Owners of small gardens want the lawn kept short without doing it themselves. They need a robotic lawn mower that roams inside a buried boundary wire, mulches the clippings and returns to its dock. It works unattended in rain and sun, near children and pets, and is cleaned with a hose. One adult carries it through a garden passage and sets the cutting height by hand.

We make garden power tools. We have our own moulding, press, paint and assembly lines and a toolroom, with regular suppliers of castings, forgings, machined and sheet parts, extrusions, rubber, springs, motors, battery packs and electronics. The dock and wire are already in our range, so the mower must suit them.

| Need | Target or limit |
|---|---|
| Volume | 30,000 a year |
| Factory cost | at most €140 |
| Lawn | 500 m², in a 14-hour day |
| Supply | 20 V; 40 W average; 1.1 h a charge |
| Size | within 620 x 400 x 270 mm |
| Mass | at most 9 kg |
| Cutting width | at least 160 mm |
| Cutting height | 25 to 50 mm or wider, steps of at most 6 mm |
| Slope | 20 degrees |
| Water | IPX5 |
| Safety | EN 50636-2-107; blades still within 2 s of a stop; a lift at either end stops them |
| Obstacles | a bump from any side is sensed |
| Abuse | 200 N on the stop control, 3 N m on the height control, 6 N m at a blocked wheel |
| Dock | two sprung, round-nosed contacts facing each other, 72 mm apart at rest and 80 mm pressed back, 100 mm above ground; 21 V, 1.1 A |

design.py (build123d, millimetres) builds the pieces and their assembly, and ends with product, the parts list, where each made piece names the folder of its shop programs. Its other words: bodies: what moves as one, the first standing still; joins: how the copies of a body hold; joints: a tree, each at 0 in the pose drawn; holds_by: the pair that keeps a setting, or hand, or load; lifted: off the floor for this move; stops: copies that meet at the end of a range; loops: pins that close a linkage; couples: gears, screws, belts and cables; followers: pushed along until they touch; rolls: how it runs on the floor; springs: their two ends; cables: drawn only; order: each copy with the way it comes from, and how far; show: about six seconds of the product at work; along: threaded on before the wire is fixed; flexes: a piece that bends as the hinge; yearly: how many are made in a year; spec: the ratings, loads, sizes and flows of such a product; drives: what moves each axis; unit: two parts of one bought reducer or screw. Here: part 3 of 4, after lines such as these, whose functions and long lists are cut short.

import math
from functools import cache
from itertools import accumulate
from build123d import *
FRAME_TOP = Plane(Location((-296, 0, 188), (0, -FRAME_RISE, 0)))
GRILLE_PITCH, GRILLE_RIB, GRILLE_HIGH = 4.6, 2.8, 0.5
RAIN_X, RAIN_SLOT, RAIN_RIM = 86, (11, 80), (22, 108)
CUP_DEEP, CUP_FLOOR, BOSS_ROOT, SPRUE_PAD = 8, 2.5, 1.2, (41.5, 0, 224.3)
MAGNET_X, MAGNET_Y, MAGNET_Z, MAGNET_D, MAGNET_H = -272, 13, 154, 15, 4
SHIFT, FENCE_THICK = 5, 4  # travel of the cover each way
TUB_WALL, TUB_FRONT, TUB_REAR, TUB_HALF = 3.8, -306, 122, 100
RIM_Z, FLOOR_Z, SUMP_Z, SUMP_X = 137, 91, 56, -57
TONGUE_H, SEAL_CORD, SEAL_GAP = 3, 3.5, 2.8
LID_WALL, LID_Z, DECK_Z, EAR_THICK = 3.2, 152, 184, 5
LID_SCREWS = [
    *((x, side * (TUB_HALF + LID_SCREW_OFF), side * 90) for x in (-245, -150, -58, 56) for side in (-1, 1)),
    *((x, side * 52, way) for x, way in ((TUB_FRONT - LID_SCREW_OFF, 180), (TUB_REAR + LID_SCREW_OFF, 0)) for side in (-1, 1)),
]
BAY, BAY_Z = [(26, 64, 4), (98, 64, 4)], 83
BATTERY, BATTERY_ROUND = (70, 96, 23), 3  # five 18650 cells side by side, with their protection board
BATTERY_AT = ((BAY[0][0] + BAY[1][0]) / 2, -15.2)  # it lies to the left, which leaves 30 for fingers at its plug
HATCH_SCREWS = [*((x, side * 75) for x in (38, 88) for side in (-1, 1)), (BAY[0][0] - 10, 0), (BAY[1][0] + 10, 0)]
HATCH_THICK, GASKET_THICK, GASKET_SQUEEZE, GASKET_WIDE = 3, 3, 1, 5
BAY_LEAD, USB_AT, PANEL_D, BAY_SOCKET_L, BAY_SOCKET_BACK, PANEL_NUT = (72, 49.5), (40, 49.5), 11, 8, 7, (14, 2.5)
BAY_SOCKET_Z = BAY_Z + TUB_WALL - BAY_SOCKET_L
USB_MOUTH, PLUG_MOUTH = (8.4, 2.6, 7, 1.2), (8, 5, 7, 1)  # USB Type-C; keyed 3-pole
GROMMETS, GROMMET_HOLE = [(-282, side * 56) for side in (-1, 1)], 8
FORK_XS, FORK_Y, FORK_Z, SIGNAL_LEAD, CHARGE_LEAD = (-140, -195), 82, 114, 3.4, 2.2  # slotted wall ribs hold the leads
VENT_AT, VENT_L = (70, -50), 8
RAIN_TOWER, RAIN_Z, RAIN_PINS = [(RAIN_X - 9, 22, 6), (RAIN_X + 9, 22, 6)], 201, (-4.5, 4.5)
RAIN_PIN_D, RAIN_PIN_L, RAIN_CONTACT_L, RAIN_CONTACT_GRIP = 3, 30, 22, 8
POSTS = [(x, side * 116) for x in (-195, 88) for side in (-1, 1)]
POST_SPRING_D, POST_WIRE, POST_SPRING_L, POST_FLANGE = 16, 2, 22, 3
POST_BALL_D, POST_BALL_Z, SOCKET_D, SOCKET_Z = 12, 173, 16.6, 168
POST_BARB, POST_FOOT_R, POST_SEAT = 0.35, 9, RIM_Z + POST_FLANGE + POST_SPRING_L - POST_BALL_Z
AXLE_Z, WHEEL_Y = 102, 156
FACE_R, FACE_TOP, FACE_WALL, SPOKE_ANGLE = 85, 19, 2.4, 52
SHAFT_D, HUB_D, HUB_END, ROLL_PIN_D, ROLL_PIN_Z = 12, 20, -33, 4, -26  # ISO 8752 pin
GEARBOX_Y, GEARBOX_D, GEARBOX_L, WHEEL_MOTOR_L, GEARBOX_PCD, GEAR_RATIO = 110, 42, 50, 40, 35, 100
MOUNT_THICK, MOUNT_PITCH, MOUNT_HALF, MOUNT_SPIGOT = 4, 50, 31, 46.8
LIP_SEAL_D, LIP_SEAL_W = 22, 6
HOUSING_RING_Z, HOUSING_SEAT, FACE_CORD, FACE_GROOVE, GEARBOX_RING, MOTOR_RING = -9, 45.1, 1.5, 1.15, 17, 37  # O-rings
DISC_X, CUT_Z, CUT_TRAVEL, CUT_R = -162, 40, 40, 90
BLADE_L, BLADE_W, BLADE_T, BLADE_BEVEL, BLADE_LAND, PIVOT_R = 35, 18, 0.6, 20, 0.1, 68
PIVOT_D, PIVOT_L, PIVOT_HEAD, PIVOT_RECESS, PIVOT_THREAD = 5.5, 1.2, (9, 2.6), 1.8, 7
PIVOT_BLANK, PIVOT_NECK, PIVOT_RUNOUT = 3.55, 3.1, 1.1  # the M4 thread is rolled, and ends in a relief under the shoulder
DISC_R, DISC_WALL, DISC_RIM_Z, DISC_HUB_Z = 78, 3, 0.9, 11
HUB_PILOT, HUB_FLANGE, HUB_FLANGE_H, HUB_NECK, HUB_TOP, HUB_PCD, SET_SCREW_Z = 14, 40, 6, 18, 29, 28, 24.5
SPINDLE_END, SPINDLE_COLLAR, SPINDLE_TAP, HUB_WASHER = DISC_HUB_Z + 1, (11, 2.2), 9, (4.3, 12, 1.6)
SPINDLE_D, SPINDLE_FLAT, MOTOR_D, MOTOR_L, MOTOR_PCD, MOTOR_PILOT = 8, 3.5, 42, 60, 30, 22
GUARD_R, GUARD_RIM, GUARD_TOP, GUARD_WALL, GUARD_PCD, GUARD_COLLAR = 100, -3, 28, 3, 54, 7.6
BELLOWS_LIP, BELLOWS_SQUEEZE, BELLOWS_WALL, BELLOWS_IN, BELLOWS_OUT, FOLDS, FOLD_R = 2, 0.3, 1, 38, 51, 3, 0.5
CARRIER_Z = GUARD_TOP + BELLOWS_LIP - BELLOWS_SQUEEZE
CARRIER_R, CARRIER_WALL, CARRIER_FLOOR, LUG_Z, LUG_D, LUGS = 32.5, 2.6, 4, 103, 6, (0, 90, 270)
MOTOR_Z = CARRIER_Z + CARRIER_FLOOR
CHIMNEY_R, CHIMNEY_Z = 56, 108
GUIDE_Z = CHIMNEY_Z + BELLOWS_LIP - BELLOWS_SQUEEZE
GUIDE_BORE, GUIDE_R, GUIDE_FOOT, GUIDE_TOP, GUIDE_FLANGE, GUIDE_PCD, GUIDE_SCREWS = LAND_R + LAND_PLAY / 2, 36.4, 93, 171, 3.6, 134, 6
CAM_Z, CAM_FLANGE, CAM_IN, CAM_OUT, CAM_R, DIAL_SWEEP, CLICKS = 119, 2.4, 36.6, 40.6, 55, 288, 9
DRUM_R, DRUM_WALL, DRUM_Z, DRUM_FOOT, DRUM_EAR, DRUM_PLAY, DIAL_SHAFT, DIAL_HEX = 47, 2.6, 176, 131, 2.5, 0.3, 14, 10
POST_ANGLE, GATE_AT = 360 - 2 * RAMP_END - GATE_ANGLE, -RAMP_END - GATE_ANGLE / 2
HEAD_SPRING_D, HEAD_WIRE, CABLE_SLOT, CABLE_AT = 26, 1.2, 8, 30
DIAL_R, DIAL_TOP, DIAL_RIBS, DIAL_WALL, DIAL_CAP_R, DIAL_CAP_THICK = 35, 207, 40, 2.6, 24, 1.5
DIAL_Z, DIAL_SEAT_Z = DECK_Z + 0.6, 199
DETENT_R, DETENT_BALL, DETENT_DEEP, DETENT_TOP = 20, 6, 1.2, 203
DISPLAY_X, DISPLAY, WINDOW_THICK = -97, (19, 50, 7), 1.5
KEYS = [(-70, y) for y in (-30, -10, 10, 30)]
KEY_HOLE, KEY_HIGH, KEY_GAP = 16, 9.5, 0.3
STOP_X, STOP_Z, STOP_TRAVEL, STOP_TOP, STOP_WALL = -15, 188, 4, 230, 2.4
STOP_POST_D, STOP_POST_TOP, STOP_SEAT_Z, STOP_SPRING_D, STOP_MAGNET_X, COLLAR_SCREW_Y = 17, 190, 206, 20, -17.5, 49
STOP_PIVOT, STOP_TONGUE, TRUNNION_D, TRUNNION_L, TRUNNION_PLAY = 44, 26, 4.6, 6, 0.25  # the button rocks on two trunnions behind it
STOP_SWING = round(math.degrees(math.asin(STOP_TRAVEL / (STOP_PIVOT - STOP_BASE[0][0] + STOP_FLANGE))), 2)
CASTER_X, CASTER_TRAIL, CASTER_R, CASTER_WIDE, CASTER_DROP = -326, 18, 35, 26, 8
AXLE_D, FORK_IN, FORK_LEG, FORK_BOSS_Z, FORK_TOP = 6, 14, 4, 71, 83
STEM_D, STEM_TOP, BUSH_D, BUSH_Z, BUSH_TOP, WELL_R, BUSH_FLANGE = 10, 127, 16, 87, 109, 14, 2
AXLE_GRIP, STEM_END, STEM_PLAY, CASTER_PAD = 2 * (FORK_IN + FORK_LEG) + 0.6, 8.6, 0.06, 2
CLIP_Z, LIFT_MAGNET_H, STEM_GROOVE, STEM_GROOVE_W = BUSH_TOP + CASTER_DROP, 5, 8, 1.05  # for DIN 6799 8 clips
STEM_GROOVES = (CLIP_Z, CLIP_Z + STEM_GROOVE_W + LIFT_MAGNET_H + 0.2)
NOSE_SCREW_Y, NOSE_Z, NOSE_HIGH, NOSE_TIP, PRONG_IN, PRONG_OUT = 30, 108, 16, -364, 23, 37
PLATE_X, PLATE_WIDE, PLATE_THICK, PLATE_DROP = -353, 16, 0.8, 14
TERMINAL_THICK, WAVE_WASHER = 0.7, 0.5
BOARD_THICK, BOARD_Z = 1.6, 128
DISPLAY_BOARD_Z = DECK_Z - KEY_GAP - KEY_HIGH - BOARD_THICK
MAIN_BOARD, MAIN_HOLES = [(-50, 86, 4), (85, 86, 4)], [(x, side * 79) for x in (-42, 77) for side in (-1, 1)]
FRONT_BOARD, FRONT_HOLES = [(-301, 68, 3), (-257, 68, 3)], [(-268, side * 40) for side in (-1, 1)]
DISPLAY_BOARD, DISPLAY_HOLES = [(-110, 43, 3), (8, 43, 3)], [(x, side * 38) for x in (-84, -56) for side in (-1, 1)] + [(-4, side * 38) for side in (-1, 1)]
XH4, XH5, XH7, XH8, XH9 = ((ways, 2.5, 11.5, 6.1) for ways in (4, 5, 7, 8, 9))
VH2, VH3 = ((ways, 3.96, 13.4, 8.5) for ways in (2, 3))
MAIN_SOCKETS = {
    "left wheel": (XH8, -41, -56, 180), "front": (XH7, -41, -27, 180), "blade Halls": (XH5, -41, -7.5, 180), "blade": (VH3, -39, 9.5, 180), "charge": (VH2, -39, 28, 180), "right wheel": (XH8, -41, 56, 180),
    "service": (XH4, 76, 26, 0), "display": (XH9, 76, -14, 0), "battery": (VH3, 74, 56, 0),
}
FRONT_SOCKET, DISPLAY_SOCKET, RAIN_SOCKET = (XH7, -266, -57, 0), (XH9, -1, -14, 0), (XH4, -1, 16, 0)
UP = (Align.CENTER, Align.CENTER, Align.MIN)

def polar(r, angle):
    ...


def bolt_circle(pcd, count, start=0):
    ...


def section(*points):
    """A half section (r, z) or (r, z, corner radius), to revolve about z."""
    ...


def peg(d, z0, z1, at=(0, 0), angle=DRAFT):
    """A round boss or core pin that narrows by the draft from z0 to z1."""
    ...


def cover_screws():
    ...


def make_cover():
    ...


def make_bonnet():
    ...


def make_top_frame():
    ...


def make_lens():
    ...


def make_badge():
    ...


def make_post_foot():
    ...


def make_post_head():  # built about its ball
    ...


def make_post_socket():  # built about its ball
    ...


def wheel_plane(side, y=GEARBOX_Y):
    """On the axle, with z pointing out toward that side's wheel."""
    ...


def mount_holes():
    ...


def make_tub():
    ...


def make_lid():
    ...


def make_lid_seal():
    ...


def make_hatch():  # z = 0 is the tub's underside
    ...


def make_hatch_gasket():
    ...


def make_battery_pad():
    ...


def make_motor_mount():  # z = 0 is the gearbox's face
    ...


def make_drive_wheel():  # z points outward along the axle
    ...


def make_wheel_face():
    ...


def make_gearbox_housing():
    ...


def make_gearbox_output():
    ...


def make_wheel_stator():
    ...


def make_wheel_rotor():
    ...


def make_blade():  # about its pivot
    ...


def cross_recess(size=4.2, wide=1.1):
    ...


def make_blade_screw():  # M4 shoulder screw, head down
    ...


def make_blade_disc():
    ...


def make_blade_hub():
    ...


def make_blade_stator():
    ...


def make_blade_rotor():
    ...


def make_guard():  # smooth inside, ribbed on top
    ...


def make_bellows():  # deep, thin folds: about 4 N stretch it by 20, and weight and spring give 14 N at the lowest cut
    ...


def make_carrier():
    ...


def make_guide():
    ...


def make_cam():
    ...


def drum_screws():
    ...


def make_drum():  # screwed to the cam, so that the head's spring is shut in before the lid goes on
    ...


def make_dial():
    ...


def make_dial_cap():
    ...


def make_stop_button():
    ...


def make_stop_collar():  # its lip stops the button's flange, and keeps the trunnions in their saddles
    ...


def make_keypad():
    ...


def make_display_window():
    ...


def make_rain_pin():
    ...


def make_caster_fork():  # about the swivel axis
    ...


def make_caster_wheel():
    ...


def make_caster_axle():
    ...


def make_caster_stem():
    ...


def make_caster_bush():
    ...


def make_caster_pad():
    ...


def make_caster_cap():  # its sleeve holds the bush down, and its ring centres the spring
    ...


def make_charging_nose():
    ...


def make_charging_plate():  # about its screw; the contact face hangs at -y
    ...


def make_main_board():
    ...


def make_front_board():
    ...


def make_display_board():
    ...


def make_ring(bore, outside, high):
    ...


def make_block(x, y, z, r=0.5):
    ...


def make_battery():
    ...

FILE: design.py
def make_pan_screw(d, length, head, high, point):
    with BuildPart() as screw:
        revolve(section((0, -length), (d * (0.1 if point > 1 else 0.39), -length), (d / 2, point - length), (d / 2, 0), (head / 2, 0), (head / 2, 0.55 * high), (0.33 * head, high), (0, high)))
        with BuildSketch(Plane.XY.offset(high)):
            Polygon(*cross_recess(0.55 * head, 0.14 * head), align=None)
        extrude(amount=-0.55 * high, mode=Mode.SUBTRACT)
    return screw.part


def make_tapping_screw(d, length):
    return make_pan_screw(d, length, round(1.9 * d, 1), round(0.83 * d, 2), 0.8 * d)


def make_cap_screw(length):  # ISO 4762 M4
    with BuildPart() as screw:
        revolve(section((0, -length), (1.55, -length), (2, 0.48 - length), (2, 0), (3.5, 0), (3.5, 3.6), (3.15, 4), (0, 4)))
        with BuildSketch(Plane.XY.offset(4)):
            RegularPolygon(1.5, 6, major_radius=False)
        extrude(amount=-2.2, mode=Mode.SUBTRACT)
    return screw.part


def make_set_screw():  # ISO 4026 M4 x 5
    with BuildPart() as screw:
        revolve(section((0, -5), (1.55, -5), (2, -4.52), (2, 0), (0, 0)))
        with BuildSketch():
            RegularPolygon(1, 6, major_radius=False)
        extrude(amount=-1.95, mode=Mode.SUBTRACT)
    return screw.part


def make_insert(d):  # heat-set, 6 long, for a hole of d + 1
    with BuildPart() as insert:
        revolve(section((d / 2, 0), (d / 2 + 0.5, 0), (d / 2 + 0.5, -6), (d / 2, -6)))
    return insert.part


def make_rain_contact():  # a split spring socket, crimped to its lead, then pushed on from below with a straight insertion tool
    with BuildPart() as contact:
        add(peg(RAIN_PIN_D + 2, 0, -RAIN_CONTACT_L, angle=0))
        add(peg(RAIN_PIN_D - 0.06, 0, -RAIN_CONTACT_GRIP - 3, angle=0), mode=Mode.SUBTRACT)
        Box(2 * RAIN_PIN_D, 0.6, 2 * RAIN_CONTACT_GRIP + 6, mode=Mode.SUBTRACT)
    return contact.part


def make_e_clip(groove, outside, thick):  # DIN 6799
    with BuildPart() as clip:
        add(make_ring(groove, outside, thick))
        with Locations((outside / 2, 0, 0)):
            Box(outside, 0.86 * groove, 3 * thick, mode=Mode.SUBTRACT)
    return clip.part


def make_o_ring(bore, cord):
    with BuildPart() as o_ring:
        Torus((bore + cord) / 2, cord / 2)
    return o_ring.part


def make_ball(d):
    with BuildPart() as ball:
        Sphere(d / 2)
    return ball.part


def make_lip_seal():  # DIN 3760, 12 x 22 x 6
    with BuildPart() as seal:
        revolve(section((SHAFT_D / 2 - 0.2, 4), (SHAFT_D / 2 + 1, 0), (LIP_SEAL_D / 2 + 0.1, 0), (LIP_SEAL_D / 2 + 0.1, LIP_SEAL_W), (9.5, LIP_SEAL_W), (9.5, 1.5), (8, 1.5), (7.2, 5), (SHAFT_D / 2 + 0.3, 5)))
    return seal.part


def make_grommet():
    with BuildPart() as grommet:
        r = GROMMET_HOLE / 2
        revolve(section((1, -2), (r + 2, -2), (r + 2, 0), (r + 0.35, 0), (r + 0.35, TUB_WALL), (r + 1.2, TUB_WALL), (r - 1, TUB_WALL + 3), (1, TUB_WALL + 3)))
    return grommet.part


def make_vent():
    r = PANEL_D / 2
    with BuildPart() as vent:
        revolve(section((0, 4), (r + 2.5, 4, 1), (r + 2.5, 0), (r, 0), (r, 0.6 - VENT_L), (r - 0.6, -VENT_L), (3, -VENT_L), (3, 2), (0, 2)))
    return vent.part


def make_bay_socket(mouth):  # it goes in from the tub's side with its lead on, and takes its nut in the bay
    r, seat = PANEL_D / 2, BAY_SOCKET_L
    with BuildPart() as socket:
        revolve(section((0, 0), (r - 0.4, 0), (r, 0.4), (r, seat), (r + 2, seat), (r + 2, seat + 2), (r, seat + 2), (r, seat + BAY_SOCKET_BACK), (0, seat + BAY_SOCKET_BACK)))
        add(make_block(*mouth), mode=Mode.SUBTRACT)
    return socket.part


def make_panel_nut():
    with BuildPart() as nut:
        with BuildSketch():
            RegularPolygon(PANEL_NUT[0] / 2, 6, major_radius=False)
            Circle(PANEL_D / 2, mode=Mode.SUBTRACT)
        extrude(amount=PANEL_NUT[1])
    return nut.part


def make_key_switch():
    with BuildPart() as switch:
        Box(6, 6, 3.6, align=UP)
        Cylinder(1.75, KEY_HIGH, align=UP)
    return switch.part


def header_width(kind):
    return (kind[0] + 1) * kind[1]


def make_header(kind):  # its pin row is at x = 0; it opens toward +x, with a key slot on top
    deep, high = kind[2:]
    with BuildPart() as header:
        with Locations((deep / 2 - 2.3, 0)):
            Box(deep, header_width(kind), high, align=UP)
        with Locations((deep - 2.3, 0, 0.8)):
            Box(12, header_width(kind) - 1.6, high - 1.6, align=UP, mode=Mode.SUBTRACT)
            Box(12, 2, high, align=UP, mode=Mode.SUBTRACT)
    return header.part


def make_plug(kind):
    deep, high = kind[2:]
    with BuildPart() as plug:
        with Locations((deep - 2.3 - 1, 0, 0.8)):
            Box(10, header_width(kind) - 1.56, high - 1.6, align=UP)
            Box(10, 2, high - 0.8, align=UP)
    return plug.part


def make_spring(outside, wire, fitted):
    return make_ring(outside - 2 * wire, outside, fitted)


def make_post_spring():  # its end coils are wound narrower
    r, long = POST_SPRING_D / 2 - POST_WIRE, POST_SPRING_L
    bore = [(r - POST_BARB, 0), (r - POST_BARB, POST_WIRE), (r, POST_WIRE), (r, long - POST_WIRE), (r - POST_BARB, long - POST_WIRE), (r - POST_BARB, long)]
    with BuildPart() as spring:
        revolve(section(*bore, (r + POST_WIRE, long), (r + POST_WIRE, 0)))
    return spring.part


def make_magnet(d, high):
    with BuildPart() as magnet:
        Cylinder(d / 2, high, align=UP)
        chamfer(magnet.edges().filter_by(GeomType.CIRCLE), 0.2)
    return magnet.part


# ---------------------------------------------------------------- where the copies stand

SIDES = (-1, 1)  # left, right
FLIP = Rot(X=180)
MAST, HEAD, CASTER = Pos(DISC_X, 0), Pos(DISC_X, 0, CUT_Z), Pos(CASTER_X, 0)
MOTOR = HEAD * Pos(0, 0, MOTOR_Z)
DRIVES = [wheel_plane(side).location for side in SIDES]
SHAFTS = [drive * Rot(Z=SPOKE_ANGLE) for drive in DRIVES]
WHEELS = [shaft * Pos(0, 0, WHEEL_Y - GEARBOX_Y) for shaft in SHAFTS]
PIVOTS = [HEAD * Rot(Z=120 * k) * Pos(PIVOT_R, 0) for k in range(3)]
CASTER_AXLE = CASTER * Pos(CASTER_TRAIL, 0, CASTER_R) * Rot(X=90)
PLATES = [Pos(PLATE_X, side * NOSE_SCREW_Y, NOSE_Z) * Rot(Z=90 + 90 * side) for side in SIDES]
OUTPUT_BEARINGS = [drive * Pos(0, 0, z) for drive in DRIVES for z in (-9, -18)]
SPINDLE_BEARINGS = [MOTOR * Pos(0, 0, z) for z in (1, MOTOR_L - 9)]
BALL_Z = DECK_Z - DETENT_DEEP + DETENT_BALL / 2
# Coil springs: outside, wire, foot, fitted length, free length.
HEAD_SPRING = (HEAD_SPRING_D, HEAD_WIRE, (DISC_X, 0, CUT_Z + MOTOR_Z + MOTOR_L), DRUM_Z - DRUM_WALL - CUT_Z - MOTOR_Z - MOTOR_L, 90)  # 0.2 N/mm: 6 N at the lowest cut, 14 N at the highest
DETENT_SPRING = (5.6, 0.7, (DISC_X - DETENT_R, 0, BALL_Z + 2.15), DETENT_TOP - BALL_Z - 2.15, 20)
STOP_SPRING = (STOP_SPRING_D, 1.1, (STOP_X, 0, DECK_Z), STOP_SEAT_Z - DECK_Z, 36)
CASTER_SPRING = (15, 0.7, (CASTER_X, 0, STEM_GROOVES[1] + 1), RIM_Z - STEM_GROOVES[1] - 1, 23)  # 0.056 N/mm: soft, so that the lightly loaded caster stays home on the steepest climb
POST_SPRINGS = [(POST_SPRING_D, POST_WIRE, (*at, RIM_Z + POST_FLANGE), POST_SPRING_L, POST_SPRING_L + 0.3) for at in POSTS]


def socket_place(socket, z, under=False):
    return Pos(socket[1], socket[2], z) * Rot(Z=socket[3]) * (FLIP if under else Rot())


SOCKETS = {name: (socket[0], socket_place(socket, BOARD_Z + BOARD_THICK)) for name, socket in {**MAIN_SOCKETS, "front board": FRONT_SOCKET}.items()}
SOCKETS |= {name: (socket[0], socket_place(socket, DISPLAY_BOARD_Z, True)) for name, socket in (("display board", DISPLAY_SOCKET), ("rain", RAIN_SOCKET))}


def sockets_of(kind):
    return [place for other, place in SOCKETS.values() if other == kind]


def coil(spring):
    return Pos(spring[2]) * make_spring(spring[0], spring[1], spring[3])


if __name__ == "__main__":
    wheel, wheel_face, mount, blade, blade_screw, plate = make_drive_wheel(), make_wheel_face(), make_motor_mount(), make_blade(), make_blade_screw(), make_charging_plate()
    gearbox, output, stator, rotor = make_gearbox_housing(), make_gearbox_output(), make_wheel_stator(), make_wheel_rotor()
    post_foot, post_head, post_socket, rain_pin = make_post_foot(), make_post_head(), make_post_socket(), make_rain_pin()
    long_screw, screw, small_screw = make_tapping_screw(3.9, 16), make_tapping_screw(3.9, 13), make_tapping_screw(2.9, 9.5)
    assembly = Compound(children=[
        Location() * make_tub(),  # Tub-1
        Location() * make_lid(),  # Lid-1
        Pos(0, 0, RIM_Z + TONGUE_H + SEAL_GAP / 2) * make_lid_seal(),  # Lid seal-1
        *[Pos(x, y, RIM_Z + EAR_THICK) * long_screw for x, y, _ in LID_SCREWS],  # Lid screw
        Pos(*VENT_AT, LID_Z) * make_vent(),  # Pressure vent-1
        *[Pos(RAIN_X, y, RAIN_Z) * rain_pin for y in RAIN_PINS],  # Rain pin
        *[Pos(RAIN_X, y, RAIN_Z - RAIN_PIN_L + RAIN_CONTACT_GRIP) * make_rain_contact() for y in RAIN_PINS],  # Rain contact
        Pos(*BATTERY_AT, BAY_Z - BATTERY[2]) * make_battery(),  # Battery-1
        Pos(*BATTERY_AT, SUMP_Z + GASKET_SQUEEZE - GASKET_THICK) * make_battery_pad(),  # Battery pad-1
        Pos(*BAY_LEAD, BAY_SOCKET_Z) * make_bay_socket(PLUG_MOUTH),  # Battery socket-1
        Pos(*BAY_LEAD, BAY_SOCKET_Z - PLUG_MOUTH[2]) * make_block(PLUG_MOUTH[0] + 0.04, PLUG_MOUTH[1], 2 * PLUG_MOUTH[2], 1),  # Battery plug-1
        Pos(*USB_AT, BAY_SOCKET_Z) * make_bay_socket(USB_MOUTH),  # Service port-1
        *[Pos(*at, z - PANEL_NUT[1]) * make_panel_nut() for at, z in ((BAY_LEAD, BAY_Z), (USB_AT, BAY_Z), (VENT_AT, LID_Z - LID_WALL))],  # Panel nut
        Pos(0, 0, SUMP_Z) * make_hatch(),  # Hatch-1
        Pos(0, 0, SUMP_Z + GASKET_SQUEEZE - GASKET_THICK) * make_hatch_gasket(),  # Hatch gasket-1
        *[Pos(*at, SUMP_Z + GASKET_SQUEEZE - GASKET_THICK - HATCH_THICK) * FLIP * long_screw for at in HATCH_SCREWS],  # Hatch screw
        *[Pos(*at, FLOOR_Z) * make_grommet() for at in GROMMETS],  # Grommet

        *[drive * gearbox for drive in DRIVES],  # Gearbox housing
        *[shaft * output for shaft in SHAFTS],  # Gearbox output
        *[drive * stator for drive in DRIVES],  # Wheel motor stator
        *[drive * rotor for drive in DRIVES],  # Wheel motor rotor
        *[place * make_ring(17.3, 28, 8) for place in OUTPUT_BEARINGS],  # Output bearing outer ring
        *[place * make_ring(12, 17.1, 8) for place in OUTPUT_BEARINGS],  # Output bearing inner ring
        *[drive * mount for drive in DRIVES],  # Motor mount
        *[drive * Pos(*at, MOUNT_THICK) * make_cap_screw(10) for drive in DRIVES for at in bolt_circle(GEARBOX_PCD, 4)],  # Gearbox screw
        *[drive * Pos(*at, MOUNT_THICK) * screw for drive in DRIVES for at in mount_holes()],  # Mount screw
        *[drive * Pos(0, 0, HOUSING_RING_Z) * make_o_ring(GEARBOX_D, 2) for drive in DRIVES],  # Housing O-ring
        *[drive * Pos(0, 0, FACE_GROOVE / 2) * make_o_ring(GEARBOX_RING, FACE_CORD) for drive in DRIVES],  # Gearbox O-ring
        *[drive * Pos(0, 0, MOUNT_THICK) * make_lip_seal() for drive in DRIVES],  # Shaft seal
        *[place * wheel for place in WHEELS],  # Drive wheel
        *[place * wheel_face for place in WHEELS],  # Wheel face
        *[place * Pos(-HUB_D / 2, 0, ROLL_PIN_Z) * Rot(Y=90) * make_ring(2.4, ROLL_PIN_D, HUB_D) for place in WHEELS],  # Roll pin

        MAST * make_guide(),  # Head guide-1
        *[MAST * Pos(*at, GUIDE_Z + GUIDE_FLANGE) * screw for at in bolt_circle(GUIDE_PCD, GUIDE_SCREWS)],  # Guide screw
        HEAD * make_bellows(),  # Bellows-1
        HEAD * make_carrier(),  # Motor carrier-1
        MOTOR * Pos(0, 0, -FACE_GROOVE / 2) * make_o_ring(MOTOR_RING, FACE_CORD),  # Motor O-ring-1
        MOTOR * make_blade_stator(),  # Blade motor stator-1
        MOTOR * make_blade_rotor(),  # Blade motor rotor-1
        *[place * make_ring(12.7, 22, 7) for place in SPINDLE_BEARINGS],  # Spindle bearing outer ring
        *[place * make_ring(8, 12.5, 7) for place in SPINDLE_BEARINGS],  # Spindle bearing inner ring
        *[HEAD * Pos(*at, CARRIER_Z) * FLIP * make_cap_screw(8) for at in bolt_circle(MOTOR_PCD, 4, 45)],  # Blade motor screw
        HEAD * make_guard(),  # Guard bowl-1
        *[HEAD * Pos(*at, GUARD_TOP - GUARD_WALL) * FLIP * long_screw for at in bolt_circle(GUARD_PCD, 4, 45)],  # Guard screw
        HEAD * make_blade_hub(),  # Blade hub-1
        HEAD * Pos(SPINDLE_FLAT + 5, 0, SET_SCREW_Z) * Rot(Y=90) * make_set_screw(),  # Set screw-1
        HEAD * Pos(0, 0, DISC_HUB_Z - HUB_WASHER[2]) * make_ring(*HUB_WASHER),  # Hub washer-1
        HEAD * Pos(0, 0, DISC_HUB_Z - HUB_WASHER[2]) * FLIP * make_pan_screw(4, 8, 8, 3.1, 0.48),  # Hub screw-1
        HEAD * make_blade_disc(),  # Blade disc-1

        *[HEAD * Pos(*at, DISC_HUB_Z) * FLIP * make_pan_screw(4, 8, 8, 3.1, 0.48) for at in bolt_circle(HUB_PCD, 3, 60)],  # Disc screw
        *[pivot * Pos(0, 0, DISC_RIM_Z) * FLIP * make_insert(4) for pivot in PIVOTS],  # Blade insert
        *[pivot * blade for pivot in PIVOTS],  # Blade
        *[pivot * Pos(0, 0, DISC_RIM_Z - PIVOT_L) * blade_screw for pivot in PIVOTS],  # Blade screw
        coil(HEAD_SPRING),  # Head spring-1

        MAST * make_cam(),  # Height cam-1
        MAST * make_drum(),  # Cam drum-1
        *[MAST * Pos(*at, DRUM_FOOT + DRUM_EAR) * small_screw for at in drum_screws()],  # Drum screw
        MAST * Pos(0, 0, DECK_Z + 1.5) * make_o_ring(DIAL_SHAFT, 2),  # Dial O-ring-1
        MAST * make_dial(),  # Dial-1
        MAST * Pos(0, 0, DIAL_SEAT_Z + 2.5) * screw,  # Dial screw-1
        MAST * Pos(0, 0, DIAL_TOP - DIAL_CAP_THICK) * make_dial_cap(),  # Dial cap-1
        MAST * Pos(-DETENT_R, 0, BALL_Z) * make_ball(DETENT_BALL),  # Detent ball-1
        coil(DETENT_SPRING),  # Detent spring-1
        Pos(STOP_X, 0) * make_stop_button(),  # Stop button-1
        Pos(STOP_X + STOP_MAGNET_X, 0, STOP_Z + 1) * make_magnet(8, 3),  # Stop magnet-1
        coil(STOP_SPRING),  # Stop spring-1
        Pos(STOP_X, 0) * make_stop_collar(),  # Stop collar-1
        *[Pos(STOP_X, side * COLLAR_SCREW_Y, DECK_Z + 2.5) * small_screw for side in SIDES],  # Collar screw
        Pos(0, 0, DECK_Z) * make_keypad(),  # Keypad film-1
        Pos(0, 0, DECK_Z - WINDOW_THICK) * make_display_window(),  # Display window-1

        Pos(0, 0, BOARD_Z) * make_main_board(),  # Main board-1
        Pos(0, 0, BOARD_Z) * make_front_board(),  # Front board-1
        Pos(0, 0, DISPLAY_BOARD_Z) * make_display_board(),  # Display board-1
        *[Pos(*at, BOARD_Z + BOARD_THICK) * small_screw for at in MAIN_HOLES + FRONT_HOLES],  # Board screw
        *[Pos(*at, DISPLAY_BOARD_Z) * FLIP * small_screw for at in DISPLAY_HOLES],  # Display screw
        Pos(DISPLAY_X, 0, DISPLAY_BOARD_Z + BOARD_THICK) * make_block(*DISPLAY),  # Display-1
        *[Pos(*at, DISPLAY_BOARD_Z + BOARD_THICK) * make_key_switch() for at in KEYS],  # Key switch
        *[place * make_header(XH8) for place in sockets_of(XH8)],  # Socket 8-way
        *[place * make_plug(XH8) for place in sockets_of(XH8)],  # Plug 8-way
        *[place * make_header(XH9) for place in sockets_of(XH9)],  # Socket 9-way
        *[place * make_plug(XH9) for place in sockets_of(XH9)],  # Plug 9-way
        *[place * make_header(XH7) for place in sockets_of(XH7)],  # Socket 7-way
        *[place * make_plug(XH7) for place in sockets_of(XH7)],  # Plug 7-way
        *[place * make_header(XH5) for place in sockets_of(XH5)],  # Socket 5-way
        *[place * make_plug(XH5) for place in sockets_of(XH5)],  # Plug 5-way
        *[place * make_header(XH4) for place in sockets_of(XH4)],  # Socket 4-way
        *[place * make_plug(XH4) for place in sockets_of(XH4)],  # Plug 4-way
        *[place * make_header(VH3) for place in sockets_of(VH3)],  # Power socket
        *[place * make_plug(VH3) for place in sockets_of(VH3)],  # Power plug
        *[place * make_header(VH2) for place in sockets_of(VH2)],  # Charge socket
        *[place * make_plug(VH2) for place in sockets_of(VH2)],  # Charge plug

        CASTER * make_caster_bush(),  # Caster bush-1
        CASTER * make_caster_stem(),  # Caster stem-1
        *[CASTER * Pos(0, 0, z) * make_e_clip(STEM_GROOVE, 16, 1) for z in STEM_GROOVES],  # Stem clip
        CASTER * Pos(0, 0, CLIP_Z + 1) * make_ring(STEM_D + 0.1, 20, LIFT_MAGNET_H),  # Lift magnet-1
        CASTER * Pos(0, 0, FORK_TOP) * make_caster_pad(),  # Caster pad-1
        CASTER * Pos(0, 0, FORK_TOP + CASTER_PAD) * make_ring(10.5, 20, 2),  # Caster washer-1
        CASTER * make_caster_fork(),  # Caster fork-1
        CASTER_AXLE * make_caster_wheel(),  # Caster wheel-1
        CASTER_AXLE * Pos(0, 0, AXLE_GRIP / 2) * make_caster_axle(),  # Caster axle-1
        CASTER_AXLE * Pos(0, 0, -AXLE_GRIP / 2 - 0.7) * make_e_clip(5, 11, 0.7),  # Axle clip-1
        coil(CASTER_SPRING),  # Caster spring-1
        CASTER * Pos(0, 0, RIM_Z) * make_caster_cap(),  # Caster cap-1
        *[CASTER * Pos(0, side * NOSE_SCREW_Y, RIM_Z + 3) * screw for side in SIDES],  # Cap screw
        Location() * make_charging_nose(),  # Charging nose-1
        *[CASTER * Pos(0, side * NOSE_SCREW_Y, NOSE_Z - 3) * FLIP * screw for side in SIDES],  # Nose screw
        *[place * make_insert(3) for place in PLATES],  # Plate insert
        *[place * plate for place in PLATES],  # Charging plate
        *[place * Pos(0, 0, PLATE_THICK) * make_ring(3.2, 7, TERMINAL_THICK) for place in PLATES],  # Ring terminal
        *[place * Pos(0, 0, PLATE_THICK + TERMINAL_THICK) * make_ring(3.2, 7, WAVE_WASHER) for place in PLATES],  # Plate washer
        *[place * Pos(0, 0, PLATE_THICK + TERMINAL_THICK + WAVE_WASHER) * make_pan_screw(3, 8, 5.6, 2.4, 0.34) for place in PLATES],  # Plate screw

        *[Pos(*at, RIM_Z) * post_foot for at in POSTS],  # Post foot
        *[Pos(*at, RIM_Z + POST_FLANGE) * screw for at in POSTS],  # Post screw
        *[Pos(spring[2]) * make_post_spring() for spring in POST_SPRINGS],  # Post spring
        *[Pos(*at, POST_BALL_Z) * post_head for at in POSTS],  # Post head
        *[Pos(*at, POST_BALL_Z) * post_socket for at in POSTS],  # Post socket
        Location() * make_cover(),  # Cover-1
        Location() * make_bonnet(),  # Bonnet-1
        Location() * make_top_frame(),  # Top frame-1
        Location() * make_lens(),  # Front lens-1
        FRAME_TOP.offset(GRILLE_HIGH).location * make_badge(),  # Badge plate-1
        *[Pos(*at, z - CUP_FLOOR) * FLIP * small_screw for _, at, z in cover_screws()],  # Panel screw
        *[Pos(MAGNET_X, side * MAGNET_Y, MAGNET_Z) * make_magnet(MAGNET_D, MAGNET_H) for side in SIDES],  # Cover magnet
    ])


# ---------------------------------------------------------------- product

ABOVE, BELOW, AHEAD, BEHIND = [0, 0, 1], [0, 0, -1], [-1, 0, 0], [1, 0, 0]
HANDS = ("left", "right")
GEARMOTOR = "brushless planetary gearbox motor 42 mm, 20 V 15 W, 100:1, Hall sensors, two sealed 6001 bearings"
BLADE_MOTOR = "brushless motor 42 mm, 20 V 45 W, 2800 rpm, Hall sensors, two sealed 608 bearings"
CONNECTORS = {**{kind: (f"Socket {kind[0]}-way", f"Plug {kind[0]}-way") for kind in (XH4, XH5, XH7, XH8, XH9)}, VH2: ("Charge socket", "Charge plug"), VH3: ("Power socket", "Power plug")}
BLACK, DARK, GREY = "#1c1c1e plastic", "#2a2a2c plastic", "#8f9296 plastic"


def copies(name, count=1, first=1):
    return [f"{name}-{k}" for k in range(first, first + count)]


def made(folder, material, finish=BLACK, **more):
    return {"folder": folder, "material": material, "finish": finish, **more}


def unit(name, grams, finish="black plastic", material="PA6", **more):
    return {"bought": name, "grams": grams, "finish": finish, "material": material, **more}


def stainless(name):
    return {"bought": name, "finish": "stainless steel", "material": "stainless steel 304"}


def steel_unit(name, grams, **more):
    return unit(name, grams, "steel", "steel", **more)


def tapped(places, z0, z1, male=False):
    return [{"male": male, "d": 4, "pitch": 0.7, "from": [*at, z0], "to": [*at, z1]} for at in places]


def fine_thread(z0, z1, male):
    return {"male": male, "d": PANEL_D, "pitch": 0.75, "from": [0, 0, z0], "to": [0, 0, z1]}


def spring_piece(spring, grams, more=""):
    return unit(f"compression spring, stainless, {spring[0]} x {spring[1]} wire, free length {spring[4]}{more}", grams, "stainless steel", "stainless steel 304")


def sprung(name, spring, low, high):
    x, y, z = spring[2]
    return {"copy": name, "from": [low, [x, y, z]], "to": [high, [x, y, z + spring[3]]]}


def put(names, way=None, travel=60, **more):
    return {"put": [names] if isinstance(names, str) else names, **({"from": way, "travel": travel} if way else {}), **more}


def group(name, *steps):
    return {"group": name, "steps": list(steps)}


def pointing(place, way=(0, 0, 1)):
    return [round(v, 4) for v in (place * Pos(way)).position - place.position]


def connector(name):
    """The socket and the plug of that name."""
    kind = SOCKETS[name][0]
    k = [other for other in SOCKETS if SOCKETS[other][0] == kind].index(name) + 1
    return [f"{words}-{k}" for words in CONNECTORS[kind]]


def plug_in(name):
    return put(connector(name)[1], pointing(SOCKETS[name][1], (1, 0, 0)), 9)


def plug_end(name, way=1, aside=0.0):
    """Where a lead leaves (1) or enters (-1) its plug."""
    kind, place = SOCKETS[name]
    return ["chassis", [round(v, 2) for v in (place * Pos(kind[2] + 1.7, aside, kind[3] / 2)).position], pointing(place, (way, 0, 0))]


def cable(d, colour, *stops):
    return {"d": d, "finish": f"{colour} rubber", "through": [list(stop) if isinstance(stop[0], str) else ["chassis", list(stop[0]), list(stop[1])] for stop in stops]}


def gearmotor(k):
    return [f"{name}-{k}" for name in ("Gearbox housing", "Gearbox output", "Wheel motor stator", "Wheel motor rotor")] + [c for ring in ("outer", "inner") for c in copies(f"Output bearing {ring} ring", 2, 2 * k - 1)]


def drive_steps(k, side):
    out, back = [0, side, 0], [0, -side, 0]
    return [
        group(f"{HANDS[k - 1]} drive", put(f"Motor mount-{k}"), put(f"Gearbox O-ring-{k}", back, 20), put(gearmotor(k), back), put(copies("Gearbox screw", 4, 4 * k - 3), out, 20),
              put(f"Shaft seal-{k}", out, 45), put(f"Housing O-ring-{k}", back, 100)),
        put(f"@{HANDS[k - 1]} drive", out, 110), put(copies("Mount screw", 4, 4 * k - 3), out, 20),
    ]


def wheel_steps(k, side):
    return [put(f"Drive wheel-{k}", [0, side, 0]), put(f"Roll pin-{k}", pointing(WHEELS[k - 1], (-1, 0, 0)), 30), put(f"Wheel face-{k}", [0, side, 0], 30)]


def charge_lead(side, colour):
    x, y = GROMMETS[side > 0]
    z = FORK_Z + 2.4 + side * 1.2
    run = [((-92, 55 + side * 2.5, z + 10), (-1, 1.1, -0.3)), ((FORK_XS[0] + 8, FORK_Y, z), AHEAD), ((FORK_XS[1] - 20, FORK_Y, z), AHEAD)]
    turn = [((-262, y + 12, 114), (-1, -0.6, 0))] if side > 0 else [((-245, 50, 112), (0, -1, 0)), ((-245, -30, 112), (0, -1, 0)), ((-266, y, 113), AHEAD)]
    return cable(CHARGE_LEAD, colour, plug_end("charge", 1, -side * VH2[1] / 2), *run, *turn, ((x, y, FLOOR_Z + 8), BELOW), ((x, y, FLOOR_Z - 3), BELOW), ((x - 14, y, FLOOR_Z - 15), AHEAD),
                 ((CASTER_X - 2, y * 0.9, NOSE_Z - 4), (-1, 0, 1)), ((PLATE_X + 16, side * (NOSE_SCREW_Y + 9), NOSE_Z + 4), (-1, -side * 0.6, 0)), ((PLATE_X + 4, side * (NOSE_SCREW_Y + 2), NOSE_Z + 2.2), (-1, -side * 0.5, 0)))


def battery_lead(k, colour):
    (x, y), z, end = BAY_LEAD, BAY_Z - 19.5 - 2.2 * k, BAY_SOCKET_Z - PLUG_MOUTH[2]
    return cable(2, colour, ((x - 36, BATTERY_AT[1] + BATTERY[1] / 2, z), (0, 1, 0)), ((x - 26, y - 1, z), (1, 0.3, 0)), ((x - 12, y, z), BEHIND), ((x - 3.2 + 1.6 * k, y, BAY_Z - 17.3 - 1.6 * k), (1, 0, 1)), ((x + 2.2 * k, y, end), ABOVE))


def bay_lead(d, colour, at, name):
    """From a socket in the battery bay's roof round the main board's edge."""
    x, y, z = plug_end(name)[1]
    return cable(d, colour, ((*at, BAY_Z + TUB_WALL + BAY_SOCKET_BACK), ABOVE), ((x - 3, y, 108), (1, 0, 0.2)), ((x + 12, y, z - 12), ABOVE), ((x + 8.5, y, z - 3.5), (-1, 0, 1)), plug_end(name, -1))


def blade_lead(d, colour, name, pin, way, up):
    """Under the cam, through the slots of guide and carrier, and half way round the motor: that turn is its slack. way: 1 or -1, which way round."""
    z, turned = BLADE_LEAD_Z + up, MAST * Rot(Z=CABLE_AT)

    def stop(body, x, y, dx, dy):
        return body, [round(v, 2) for v in (turned * Pos(x, way * y, z)).position], pointing(turned, (dx, way * dy, 0))

    r = (MOTOR_D / 2 + CARRIER_R - CARRIER_WALL) / 2
    return cable(d, colour, plug_end(name, 1, pin), ((-76, 22 + 5 * way - pin, 125 + up), (-1, 0.9, -0.8)), stop("chassis", CAM_R + 8, 1.6, -1, 0), stop("chassis", GUIDE_R + 3, 1.6, -1, 0), stop("head", CARRIER_R - 1.5, 3, -1, 0.5),
                 *(stop("head", *polar(r, angle), *polar(1, angle + 90)) for angle in (35, 90, 150)), stop("head", -MOTOR_D / 2 - d / 2, 0, 0.3, -1))


def wheel_lead(side):
    back = GEARBOX_Y - GEARBOX_L - WHEEL_MOTOR_L
    return cable(4, "black", plug_end(f"{HANDS[side > 0]} wheel"), ((-73, side * 50, 118), (-0.2, -side * 0.5, -1)), ((-56, side * 23, AXLE_Z + 2), (1, -side * 0.9, 0.2)), ((-18, side * 2.2, AXLE_Z), BEHIND), ((-5, side * 7.4, AXLE_Z), (1, side, 0)), ((0, side * back, AXLE_Z), (0, side, 0)))


PANEL_THREAD = [fine_thread(0, BAY_SOCKET_L - 1, True)]
BLADE_LEAD_Z = (GUIDE_Z + GUIDE_FLANGE + CAM_Z) / 2
POST_BEND_Z = RIM_Z + POST_FLANGE + POST_SPRING_L / 2
POST_SWAY = round(math.degrees(math.asin(SHIFT / (POST_BALL_Z - POST_BEND_Z))), 1)

product = {
    "name": "Robotic lawn mower, 500 m2",
    "yearly": 30000,
    "pieces": {
        "Cover": made("cover", "ASA"), "Bonnet": made("bonnet", "ASA", GREY), "Top frame": made("top_frame", "ASA"),
        "Front lens": made("lens", "PC", "#0c0c10 plastic"), "Badge plate": made("badge", "PC"),
        "Post foot": made("post_foot", "acetal (POM)"), "Post head": made("post_head", "acetal (POM)"), "Post socket": made("post_socket", "rubber EPDM", "black rubber"),
        "Tub": made("tub", "PP-GF30"), "Lid": made("lid", "ASA"), "Lid seal": made("lid_seal", "silicone", "grey rubber"),
        "Hatch": made("hatch", "PA6-GF30"), "Hatch gasket": made("hatch_gasket", "foam", "dark grey foam"), "Battery pad": made("battery_pad", "foam", "dark grey foam"),
        "Motor mount": made("motor_mount", "PA6-GF30"), "Drive wheel": made("drive_wheel", "PP-GF30", DARK), "Wheel face": made("wheel_face", "ASA"),
        "Head guide": made("guide", "PP-GF30"), "Bellows": made("bellows", "rubber EPDM", "black rubber"), "Motor carrier": made("carrier", "PBT-GF30"), "Guard bowl": made("guard", "PP"),
        "Blade hub": made("blade_hub", "aluminium 6061-T6", "aluminium", threads=tapped(bolt_circle(HUB_PCD, 3, 60), DISC_HUB_Z + DISC_WALL, DISC_HUB_Z + DISC_WALL + HUB_FLANGE_H)
                          + [{"male": False, "d": 4, "pitch": 0.7, "from": [HUB_NECK / 2, 0, SET_SCREW_Z], "to": [SPINDLE_FLAT, 0, SET_SCREW_Z]}]),
        "Blade disc": made("blade_disc", "PA6-GF30"), "Blade": made("blade", "stainless steel 420", "stainless steel"),
        "Blade screw": made("blade_screw", "bolt steel 23MnB4", "zinc steel", threads=tapped([(0, 0)], PIVOT_L + PIVOT_THREAD, PIVOT_L + PIVOT_RUNOUT, True)),
        "Height cam": made("cam", "acetal (POM)", "white plastic"), "Cam drum": made("drum", "acetal (POM)"),
        "Dial": made("dial", "ASA", "#77797c plastic"), "Dial cap": made("dial_cap", "PC", "#77797c plastic"),
        "Stop button": made("stop_button", "ASA", "#e01212 plastic"), "Stop collar": made("stop_collar", "ASA"),
        "Keypad film": made("keypad", "PC", DARK), "Display window": made("display_window", "PC", "clear"), "Rain pin": made("rain_pin", "stainless steel 304", "stainless steel"),
        "Main board": made("main_board", "FR4", "green"), "Front board": made("front_board", "FR4", "green"), "Display board": made("display_board", "FR4", "green"),
        "Caster bush": made("caster_bush", "sintered bronze", "bronze"), "Caster stem": made("caster_stem", "stainless steel 304", "stainless steel"),
        "Caster pad": made("caster_pad", "rubber EPDM", "black rubber"), "Caster fork": made("caster_fork", "PA6-GF30"), "Caster wheel": made("caster_wheel", "PP", DARK),
        "Caster axle": made("caster_axle", "stainless steel 304", "stainless steel"), "Caster cap": made("caster_cap", "PP"),
        "Charging nose": made("charging_nose", "ASA"), "Charging plate": made("charging_plate", "brass C260", "nickel"),

        "Gearbox housing": steel_unit(GEARMOTOR, 200, threads=tapped(bolt_circle(GEARBOX_PCD, 4), 0, -8)), "Gearbox output": steel_unit(GEARMOTOR, 220),
        "Wheel motor stator": steel_unit(GEARMOTOR, 220), "Wheel motor rotor": steel_unit(GEARMOTOR, 55),
        "Output bearing outer ring": steel_unit(GEARMOTOR, 15), "Output bearing inner ring": steel_unit(GEARMOTOR, 6),
        "Blade motor stator": steel_unit(BLADE_MOTOR, 330, threads=tapped(bolt_circle(MOTOR_PCD, 4, 45), 0, 6)), "Blade motor rotor": steel_unit(BLADE_MOTOR, 115, threads=tapped([(0, 0)], SPINDLE_END - MOTOR_Z, SPINDLE_END - MOTOR_Z + SPINDLE_TAP)),
        "Spindle bearing outer ring": steel_unit(BLADE_MOTOR, 8), "Spindle bearing inner ring": steel_unit(BLADE_MOTOR, 4),
        "Battery": unit("lithium-ion pack 20 V 2.5 Ah, five 18650 cells with protection board and thermistor", 350, "blue plastic", "PVC"),
        "Battery socket": unit("sealed panel socket, 3-pole, keyed, 15 A", 4, threads=PANEL_THREAD), "Battery plug": unit("latching plug, 3-pole, keyed, 15 A", 2, "yellow plastic"),
        "Service port": unit("sealed panel socket, USB Type-C", 4, threads=PANEL_THREAD), "Panel nut": unit("panel nut M11 x 0.75", 1.5, "nickel", "brass", threads=[fine_thread(0, PANEL_NUT[1], False)]),
        "Display": unit("LED display module, four digits, 3.3 V, I2C", 9), "Key switch": unit("tactile switch 6 x 6 x 9.5, 1.6 N, 24 V 50 mA", 0.4),
        "Socket 8-way": unit("JST S8B-XH-A header, 3 A", 1.2, "white plastic"), "Plug 8-way": unit("JST XHP-8 plug, 3 A", 1, "white plastic"),
        "Socket 9-way": unit("JST S9B-XH-A header, 3 A", 1.3, "white plastic"), "Plug 9-way": unit("JST XHP-9 plug, 3 A", 1.1, "white plastic"),
        "Socket 7-way": unit("JST S7B-XH-A header, 3 A", 1.1, "white plastic"), "Plug 7-way": unit("JST XHP-7 plug, 3 A", 0.9, "white plastic"),
        "Socket 5-way": unit("JST S5B-XH-A header, 3 A", 0.8, "white plastic"), "Plug 5-way": unit("JST XHP-5 plug, 3 A", 0.7, "white plastic"),
        "Socket 4-way": unit("JST S4B-XH-A header, 3 A", 0.7, "white plastic"), "Plug 4-way": unit("JST XHP-4 plug, 3 A", 0.6, "white plastic"),
        "Power socket": unit("JST B3PS-VH header, 10 A", 1.5, "white plastic"), "Power plug": unit("JST VHR-3N plug, 10 A", 1.3, "white plastic"),
        "Charge socket": unit("JST B2PS-VH header, 10 A", 1, "white plastic"), "Charge plug": unit("JST VHR-2N plug, 10 A", 0.9, "white plastic"),
        "Rain contact": unit("crimp socket contact for a 3 mm pin, sleeved", 0.6, "tin", "brass"),
        # Plate and terminal are clamped between brass insert and spring washer, with no plastic in the stack, and sealed with lacquer
        "Plate insert": {"bought": "INSERT M3x6"}, "Plate washer": stainless("DIN137 M3"), "Plate screw": stainless("ISO7045 M3x8"),
        "Ring terminal": unit("crimp ring terminal M3", 0.2, "tin", "copper"), "Grommet": unit("sealing grommet for an 8 hole, grips a 2.2 lead", 0.6, "black rubber", "rubber EPDM"),
        "Pressure vent": unit("membrane vent M11 x 0.75 with sealing ring, IP67", 1.5, threads=[fine_thread(-VENT_L, -1, True)]),
        "Shaft seal": unit("shaft seal DIN 3760 12 x 22 x 6, ribbed rubber case", 3, "black rubber", "rubber NBR"), "Housing O-ring": {"bought": "ORING 42x2"}, "Gearbox O-ring": {"bought": "ORING 17x1.5"}, "Motor O-ring": {"bought": "ORING 37x1.5"}, "Dial O-ring": {"bought": "ORING 14x2"},
        "Roll pin": unit("spring pin ISO 8752 4 x 20", 1.3, "stainless steel", "stainless spring steel 301"),
        # One cover magnet has its north pole down and the other its south, so that the lift sensor gets 0.6 mT from them at most, against 3.8 mT from the caster's drop; the stop magnet's north pole is down
        "Cover magnet": {"bought": "MAGNET 15x4"}, "Stop magnet": {"bought": "MAGNET 8x3"}, "Lift magnet": unit("ring magnet 20 x 10 x 5, NdFeB", 9, "nickel", "NdFeB"),
        "Detent ball": stainless("BALL 6"), "Blade insert": {"bought": "INSERT M4x6"}, "Set screw": stainless("ISO4026 M4x5"),
        "Stem clip": stainless("DIN6799 8"), "Axle clip": stainless("DIN6799 5"), "Caster washer": stainless("ISO7089 M10"),
        "Head spring": spring_piece(HEAD_SPRING, 5.5), "Detent spring": spring_piece(DETENT_SPRING, 0.5), "Stop spring": spring_piece(STOP_SPRING, 3),
        "Caster spring": spring_piece(CASTER_SPRING, 2, ", 12.5 active coils"), "Post spring": spring_piece(POST_SPRINGS[0], 11),
        # All M4 screws, the set screw and the blade screws too, are locked by a precoated patch on the thread
        "Gearbox screw": stainless("ISO4762 M4x10"), "Blade motor screw": stainless("ISO4762 M4x8"), "Disc screw": stainless("ISO7045 M4x8"), "Hub screw": stainless("ISO7045 M4x8"),
        "Hub washer": unit("heavy washer DIN 7349, 4.3 x 12 x 1.6, 200 HV", 1.2, "stainless steel", "stainless steel 304"),
        **{f"{name} screw": stainless("TAPPING 3.9x16") for name in ("Lid", "Hatch", "Guard")},
        **{f"{name} screw": stainless("TAPPING 3.9x13") for name in ("Mount", "Guide", "Dial", "Cap", "Nose", "Post")},
        **{f"{name} screw": stainless("TAPPING 2.9x9.5") for name in ("Collar", "Board", "Display", "Drum", "Panel")},
    },
    "bodies": {
        "chassis": ["Tub-1", "Lid-1"],
        **{f"{hand} wheel": [f"{name}-{k}" for name in ("Drive wheel", "Wheel face", "Roll pin", "Gearbox output")] + copies("Output bearing inner ring", 2, 2 * k - 1) for k, hand in enumerate(HANDS, 1)},
        **{f"{hand} rotor": [f"Wheel motor rotor-{k}"] for k, hand in enumerate(HANDS, 1)},
        "dial": ["Dial-1", "Dial cap-1", "Dial screw-1", "Cam drum-1", "Height cam-1", "Detent spring-1", *copies("Drum screw", 3)],
        "detent": ["Detent ball-1"],
        "head": ["Motor carrier-1", "Motor O-ring-1", "Blade motor stator-1", "Guard bowl-1", *copies("Spindle bearing outer ring", 2), *copies("Blade motor screw", 4), *copies("Guard screw", 4)],
        "disc": ["Blade motor rotor-1", "Blade hub-1", "Set screw-1", "Hub washer-1", "Hub screw-1", "Blade disc-1", *copies("Spindle bearing inner ring", 2), *(c for name in ("Disc screw", "Blade insert", "Blade screw") for c in copies(name, 3))],
        **{f"blade {k}": [f"Blade-{k}"] for k in (1, 2, 3)},
        "caster": ["Caster fork-1", "Caster stem-1", *copies("Stem clip", 2), "Lift magnet-1", "Caster pad-1", "Caster washer-1", "Caster axle-1", "Axle clip-1"],
        "caster wheel": ["Caster wheel-1"],
        "stop button": ["Stop button-1", "Stop magnet-1"],
        "cover": ["Cover-1", "Bonnet-1", "Top frame-1", "Front lens-1", "Badge plate-1", *copies("Panel screw", 14), *copies("Cover magnet", 2), *copies("Post socket", 4)],
        **{f"post {k}": [f"Post head-{k}"] for k in (1, 2, 3, 4)},
    },
    "joins": [
        ["Caster stem-1", "Caster fork-1", "press"],
        ["Caster bush-1", "Tub-1", "press"], ["Lid seal-1", "Lid-1", "press"],
        ["Battery plug-1", "Battery socket-1", "press"],
        # Pad, gasket, film, dial cap and badge are self-adhesive; the cap peels off to reach its screw. The rain pins are potted.
        ["Battery pad-1", "Hatch-1", "glue"], ["Hatch gasket-1", "Hatch-1", "glue"], ["Keypad film-1", "Lid-1", "glue"], ["Display window-1", "Lid-1", "glue"],
        ["Dial cap-1", "Dial-1", "glue"], ["Stop magnet-1", "Stop button-1", "glue"], ["Front lens-1", "Top frame-1", "glue"], ["Badge plate-1", "Top frame-1", "glue"],
        *([c, "Display board-1", "solder"] for c in ["Display-1", *copies("Key switch", 4)]),
        *([connector(name)[0], "Main board-1" if name in MAIN_SOCKETS else "Front board-1" if name == "front board" else "Display board-1", "solder"] for name in SOCKETS),
        *([*connector(name), "press"] for name in SOCKETS),
        *([f"{a}-{k}", b.format(k), how] for k in (1, 2) for a, b, how in (
            ("Rain pin", "Lid-1", "glue"), ("Rain contact", "Rain pin-{}", "press"), ("Plate insert", "Charging nose-1", "press"),
            ("Shaft seal", "Motor mount-{}", "press"), ("Roll pin", "Gearbox output-{}", "press"), ("Wheel face", "Drive wheel-{}", "snap"), ("Cover magnet", "Cover-1", "glue"))),
        *([c, "Blade disc-1", "press"] for c in copies("Blade insert", 3)),
        *([f"{a}-{k}", b.format(k), how] for k in (1, 2, 3, 4) for a, b, how in (("Post socket", "Cover-1", "press"), ("Post spring", "Post foot-{}", "snap"), ("Post spring", "Post head-{}", "snap"))),
    ],
    "joints": [
        *({"name": f"{hand} {part}", "type": "hinge", "on": "chassis", "moves": f"{hand} {part}", "at": [0, side * y, AXLE_Z], "axis": [0, -1, 0]}
          for part, y in (("wheel", GEARBOX_Y - 9), ("rotor", GEARBOX_Y - GEARBOX_L - 2)) for hand, side in zip(HANDS, SIDES)),
        {"name": "dial", "type": "hinge", "on": "chassis", "moves": "dial", "at": [DISC_X, 0, DECK_Z], "axis": BELOW, "range": [-DIAL_SWEEP / 2, DIAL_SWEEP / 2], "holds_by": ["Detent ball-1", "Lid-1"]},
        {"name": "detent", "type": "slide", "on": "dial", "moves": "detent", "at": [DISC_X - DETENT_R, 0, BALL_Z], "axis": ABOVE, "range": [0, DETENT_DEEP + 0.1]},
        {"name": "head", "type": "slide", "on": "chassis", "moves": "head", "at": [DISC_X, 0, CAM_Z], "axis": ABOVE, "range": [-CUT_TRAVEL / 2, CUT_TRAVEL / 2]},
        {"name": "disc", "type": "hinge", "on": "head", "moves": "disc", "at": [DISC_X, 0, CUT_Z + MOTOR_Z], "axis": ABOVE},
        *({"name": f"blade {k}", "type": "hinge", "on": "disc", "moves": f"blade {k}", "at": list(pivot.position), "axis": ABOVE} for k, pivot in enumerate(PIVOTS, 1)),
        {"name": "caster", "type": "turn-slide", "on": "chassis", "moves": "caster", "at": [CASTER_X, 0, BUSH_Z], "axis": ABOVE, "range": {"slide": [-CASTER_DROP, 0]}, "lifted": True},
        {"name": "caster wheel", "type": "hinge", "on": "caster", "moves": "caster wheel", "at": list(CASTER_AXLE.position), "axis": [0, -1, 0]},
        {"name": "stop", "type": "hinge", "on": "chassis", "moves": "stop button", "at": [STOP_X + STOP_PIVOT, 0, STOP_Z], "axis": [0, -1, 0], "range": [0, STOP_SWING]},
        *({"name": f"post {k}", "type": "hinge", "on": "chassis", "moves": f"post {k}", "at": [*at, POST_BEND_Z], "axis": [0, 1, 0], "range": [-POST_SWAY, POST_SWAY], "flexes": f"Post spring-{k}"} for k, at in enumerate(POSTS, 1)),
        {"name": "cover", "type": "ball", "on": "post 1", "moves": "cover", "at": [*POSTS[0], POST_BALL_Z], "axis": ABOVE, "range": [-POST_SWAY - 0.5, POST_SWAY + 0.5]},
    ],
    "loops": [{"between": ["cover", f"post {k}"], "type": "ball", "at": [*at, POST_BALL_Z], "axis": [0, 1, 0]} for k, at in enumerate(POSTS[1:], 2)],
    "stops": [
        *({"joint": "dial", "at": side * DIAL_SWEEP / 2, "between": ["Dial-1", "Lid-1"]} for side in SIDES),
        {"joint": "caster.slide", "at": -CASTER_DROP, "between": ["Stem clip-1", "Caster bush-1"]}, {"joint": "caster.slide", "at": 0, "between": ["Caster washer-1", "Tub-1"]},
        {"joint": "stop", "at": 0, "between": ["Stop button-1", "Stop collar-1"]}, {"joint": "stop", "at": STOP_SWING, "between": ["Stop button-1", "Lid-1"]},
        *({"joint": "post 1", "at": side * POST_SWAY, "between": ["Cover-1", "Lid-1"]} for side in SIDES),
    ],
    "couples": [{"follows": f"{hand} rotor", "drive": f"{hand} wheel", "ratio": GEAR_RATIO, "between": [f"Wheel motor rotor-{k}", f"Gearbox output-{k}"], "unit": True} for k, hand in enumerate(HANDS, 1)],
    "followers": [{"joint": "head", "between": ["Motor carrier-1", "Height cam-1"], "toward": -1}, {"joint": "detent", "between": ["Detent ball-1", "Lid-1"], "toward": -1}],
    "springs": [
        sprung("Head spring-1", HEAD_SPRING, "head", "dial"), sprung("Detent spring-1", DETENT_SPRING, "detent", "dial"),
        sprung("Stop spring-1", STOP_SPRING, "chassis", "stop button"), sprung("Caster spring-1", CASTER_SPRING, "caster", "chassis"),
        {"copy": "Bellows-1", "from": ["head", [DISC_X, 0, CUT_Z + GUARD_TOP]], "to": ["chassis", [DISC_X, 0, CHIMNEY_Z + BELLOWS_LIP]]},
        *(sprung(f"Post spring-{k}", spring, "chassis", f"post {k}") for k, spring in enumerate(POST_SPRINGS, 1)),
    ],
    "rolls": {"along": AHEAD, "wheels": [["left wheel", "Drive wheel-1"], ["right wheel", "Drive wheel-2"], ["caster wheel", "Caster wheel-1"]]},
    "drives": [
        *({"joint": f"{hand} wheel", "by": [f"Wheel motor stator-{k}", f"Wheel motor rotor-{k}"], "rated": 3, "peak": 6, "speed": 200} for k, hand in enumerate(HANDS, 1)),
        {"joint": "disc", "by": ["Blade motor stator-1", "Blade motor rotor-1"], "rated": 0.15, "peak": 0.2, "speed": 16800},
    ],
    # Rails: 20 V from the pack, 7.2 A peak, through the battery socket, an 8 A fuse and the main switch; 5 V 1 A and 3.3 V 0.6 A made from it on the main board; 21 V 1.1 A from the dock through the charging plates, a diode and a switch that is on unless the processor opens it.
    # The main switch is a transistor that the power key closes and the processor holds. Off, it parts the pack from the bridges and from all rails; the dock wakes the mower, and a PIN must be keyed in before any motor starts.
    # Each motor has a three-phase bridge on the main board, which brakes by shorting the windings, and a shunt whose amplifier gives the processor 0.4 V an ampere. Each wheel motor (0.9 A, 1.8 A peak) has one 8-core lead on a 3 A plug: three phases in AWG 24, three Hall signals, 5 V and ground.
    # The blade motor (2.6 A, 3.5 A peak) has three AWG 20 phase wires on a 10 A plug, and a 5-core lead for its Hall sensors.
    # The 7-core front lead, whose plug latches in no motor's socket, brings the two boundary coils, the two bump sensors and the lift sensor to the processor. The 9-core display lead brings the display, keys, power key, rain pins and both stop channels.
    # A stop channel pulls its line low only while it sees the button's magnet at rest: a press, a lost magnet or an open core lets go. Each has a latch and a transistor that all high sides need, so the motors stay off when the button springs back.
    "cables": [
        wheel_lead(-1), wheel_lead(1),
        *(blade_lead(1.6, colour, "blade", k * VH3[1], 1, k * 1.7) for k, colour in ((-1, "yellow"), (0, "green"), (1, "blue"))), blade_lead(2.8, "black", "blade Halls", 0, -1, 0),
        cable(SIGNAL_LEAD, "grey", plug_end("front"), ((-92, -53, 125), (-1, -1, -0.3)), *(((x, -FORK_Y, FORK_Z + 1.8), AHEAD) for x in (FORK_XS[0] + 8, FORK_XS[1] - 4)), ((-226, -69, 124), (-1, 0.8, 0.5)), plug_end("front board", -1)),
        charge_lead(-1, "black"), charge_lead(1, "red"),
        cable(SIGNAL_LEAD, "grey", plug_end("display"), ((100, -18, 133), (1, -1, 0.3)), ((104, -27, 137), (0, -1, 0.4)), ((100, -35, 140), (-1, -1, 0.3)), ((88, -40, 142), AHEAD), ((-10, -46, 146), AHEAD),  # service loop
              ((-30, -26, 148), (0, 1, 0)), ((-10, -8, 146), (1, -0.1, -0.2)), ((12, -14, 142), BEHIND), ((22, -14, 146), (1, 0, 1)), ((22, -14, 165), (-1, 0, 1)), plug_end("display board", -1)),
        *(cable(1.2, "white", plug_end("rain", 1, -y / 4), ((28, 16 + y / 4, 158), BELOW), ((42, 14 + y / 4, 145), BEHIND), ((72, y, 145), BEHIND), ((RAIN_X, y, RAIN_Z - RAIN_PIN_L + RAIN_CONTACT_GRIP - RAIN_CONTACT_L), ABOVE)) for y in RAIN_PINS),
        bay_lead(3.4, "red", BAY_LEAD, "battery"), bay_lead(3, "black", USB_AT, "service"),
        *(battery_lead(k, colour) for k, colour in ((-1, "red"), (0, "white"), (1, "black"))),
    ],
    "order": [
        put("Tub-1"), put(["Caster bush-1", "Battery socket-1", "Service port-1"], ABOVE), put([*copies("Panel nut", 2), *copies("Grommet", 2)], BELOW, 45),
        group("nose", put("Charging nose-1"), put(copies("Plate insert", 2), ABOVE, 15)),
        put("@nose", BELOW, 40), put(copies("Nose screw", 2), BELOW, 30), *(put(copies(name, 2), ABOVE, 45) for name in ("Charging plate", "Ring terminal", "Plate washer", "Plate screw")),
        *drive_steps(1, -1), *drive_steps(2, 1),
        put("Bellows-1", ABOVE, 80), put("Head guide-1", ABOVE), put(copies("Guide screw", GUIDE_SCREWS), ABOVE, 80),
        group("spindle", put("Motor carrier-1"), put("Motor O-ring-1", ABOVE, 90), put(["Blade motor stator-1", "Blade motor rotor-1", *copies("Spindle bearing outer ring", 2), *copies("Spindle bearing inner ring", 2)], ABOVE, 110),
              put(copies("Blade motor screw", 4), BELOW, 30), *(put(name, BELOW, 30) for name in ("Blade hub-1", "Hub washer-1", "Hub screw-1")), put("Set screw-1", BEHIND, 30)),
        put("@spindle", ABOVE, 140), put("Height cam-1", ABOVE, 70, turn={"at": [DISC_X, 0, CAM_Z], "axis": ABOVE, "angle": -GATE_AT}),
        put("Head spring-1", ABOVE), put("Cam drum-1", ABOVE, 70), put(copies("Drum screw", 3), ABOVE, 70),
        group("stem", put("Caster stem-1"), put("Stem clip-1", AHEAD, 20), put("Lift magnet-1", ABOVE, 20), put("Stem clip-2", AHEAD, 20)),
        put("@stem", ABOVE, 80), put("Caster washer-1", BELOW, 30), put("Caster pad-1", BELOW, 30),
        group("fork", put("Caster fork-1"), put("Caster wheel-1", BELOW, 70), put("Caster axle-1", [0, -1, 0], 50), put("Axle clip-1", AHEAD, 20)),
        put("@fork", BELOW, 30), put("Caster spring-1", ABOVE, 30), put("Caster cap-1", ABOVE, 35), put(copies("Cap screw", 2), ABOVE, 20),
        group("main board", put("Main board-1"), put([connector(name)[0] for name in MAIN_SOCKETS], ABOVE, 15)),
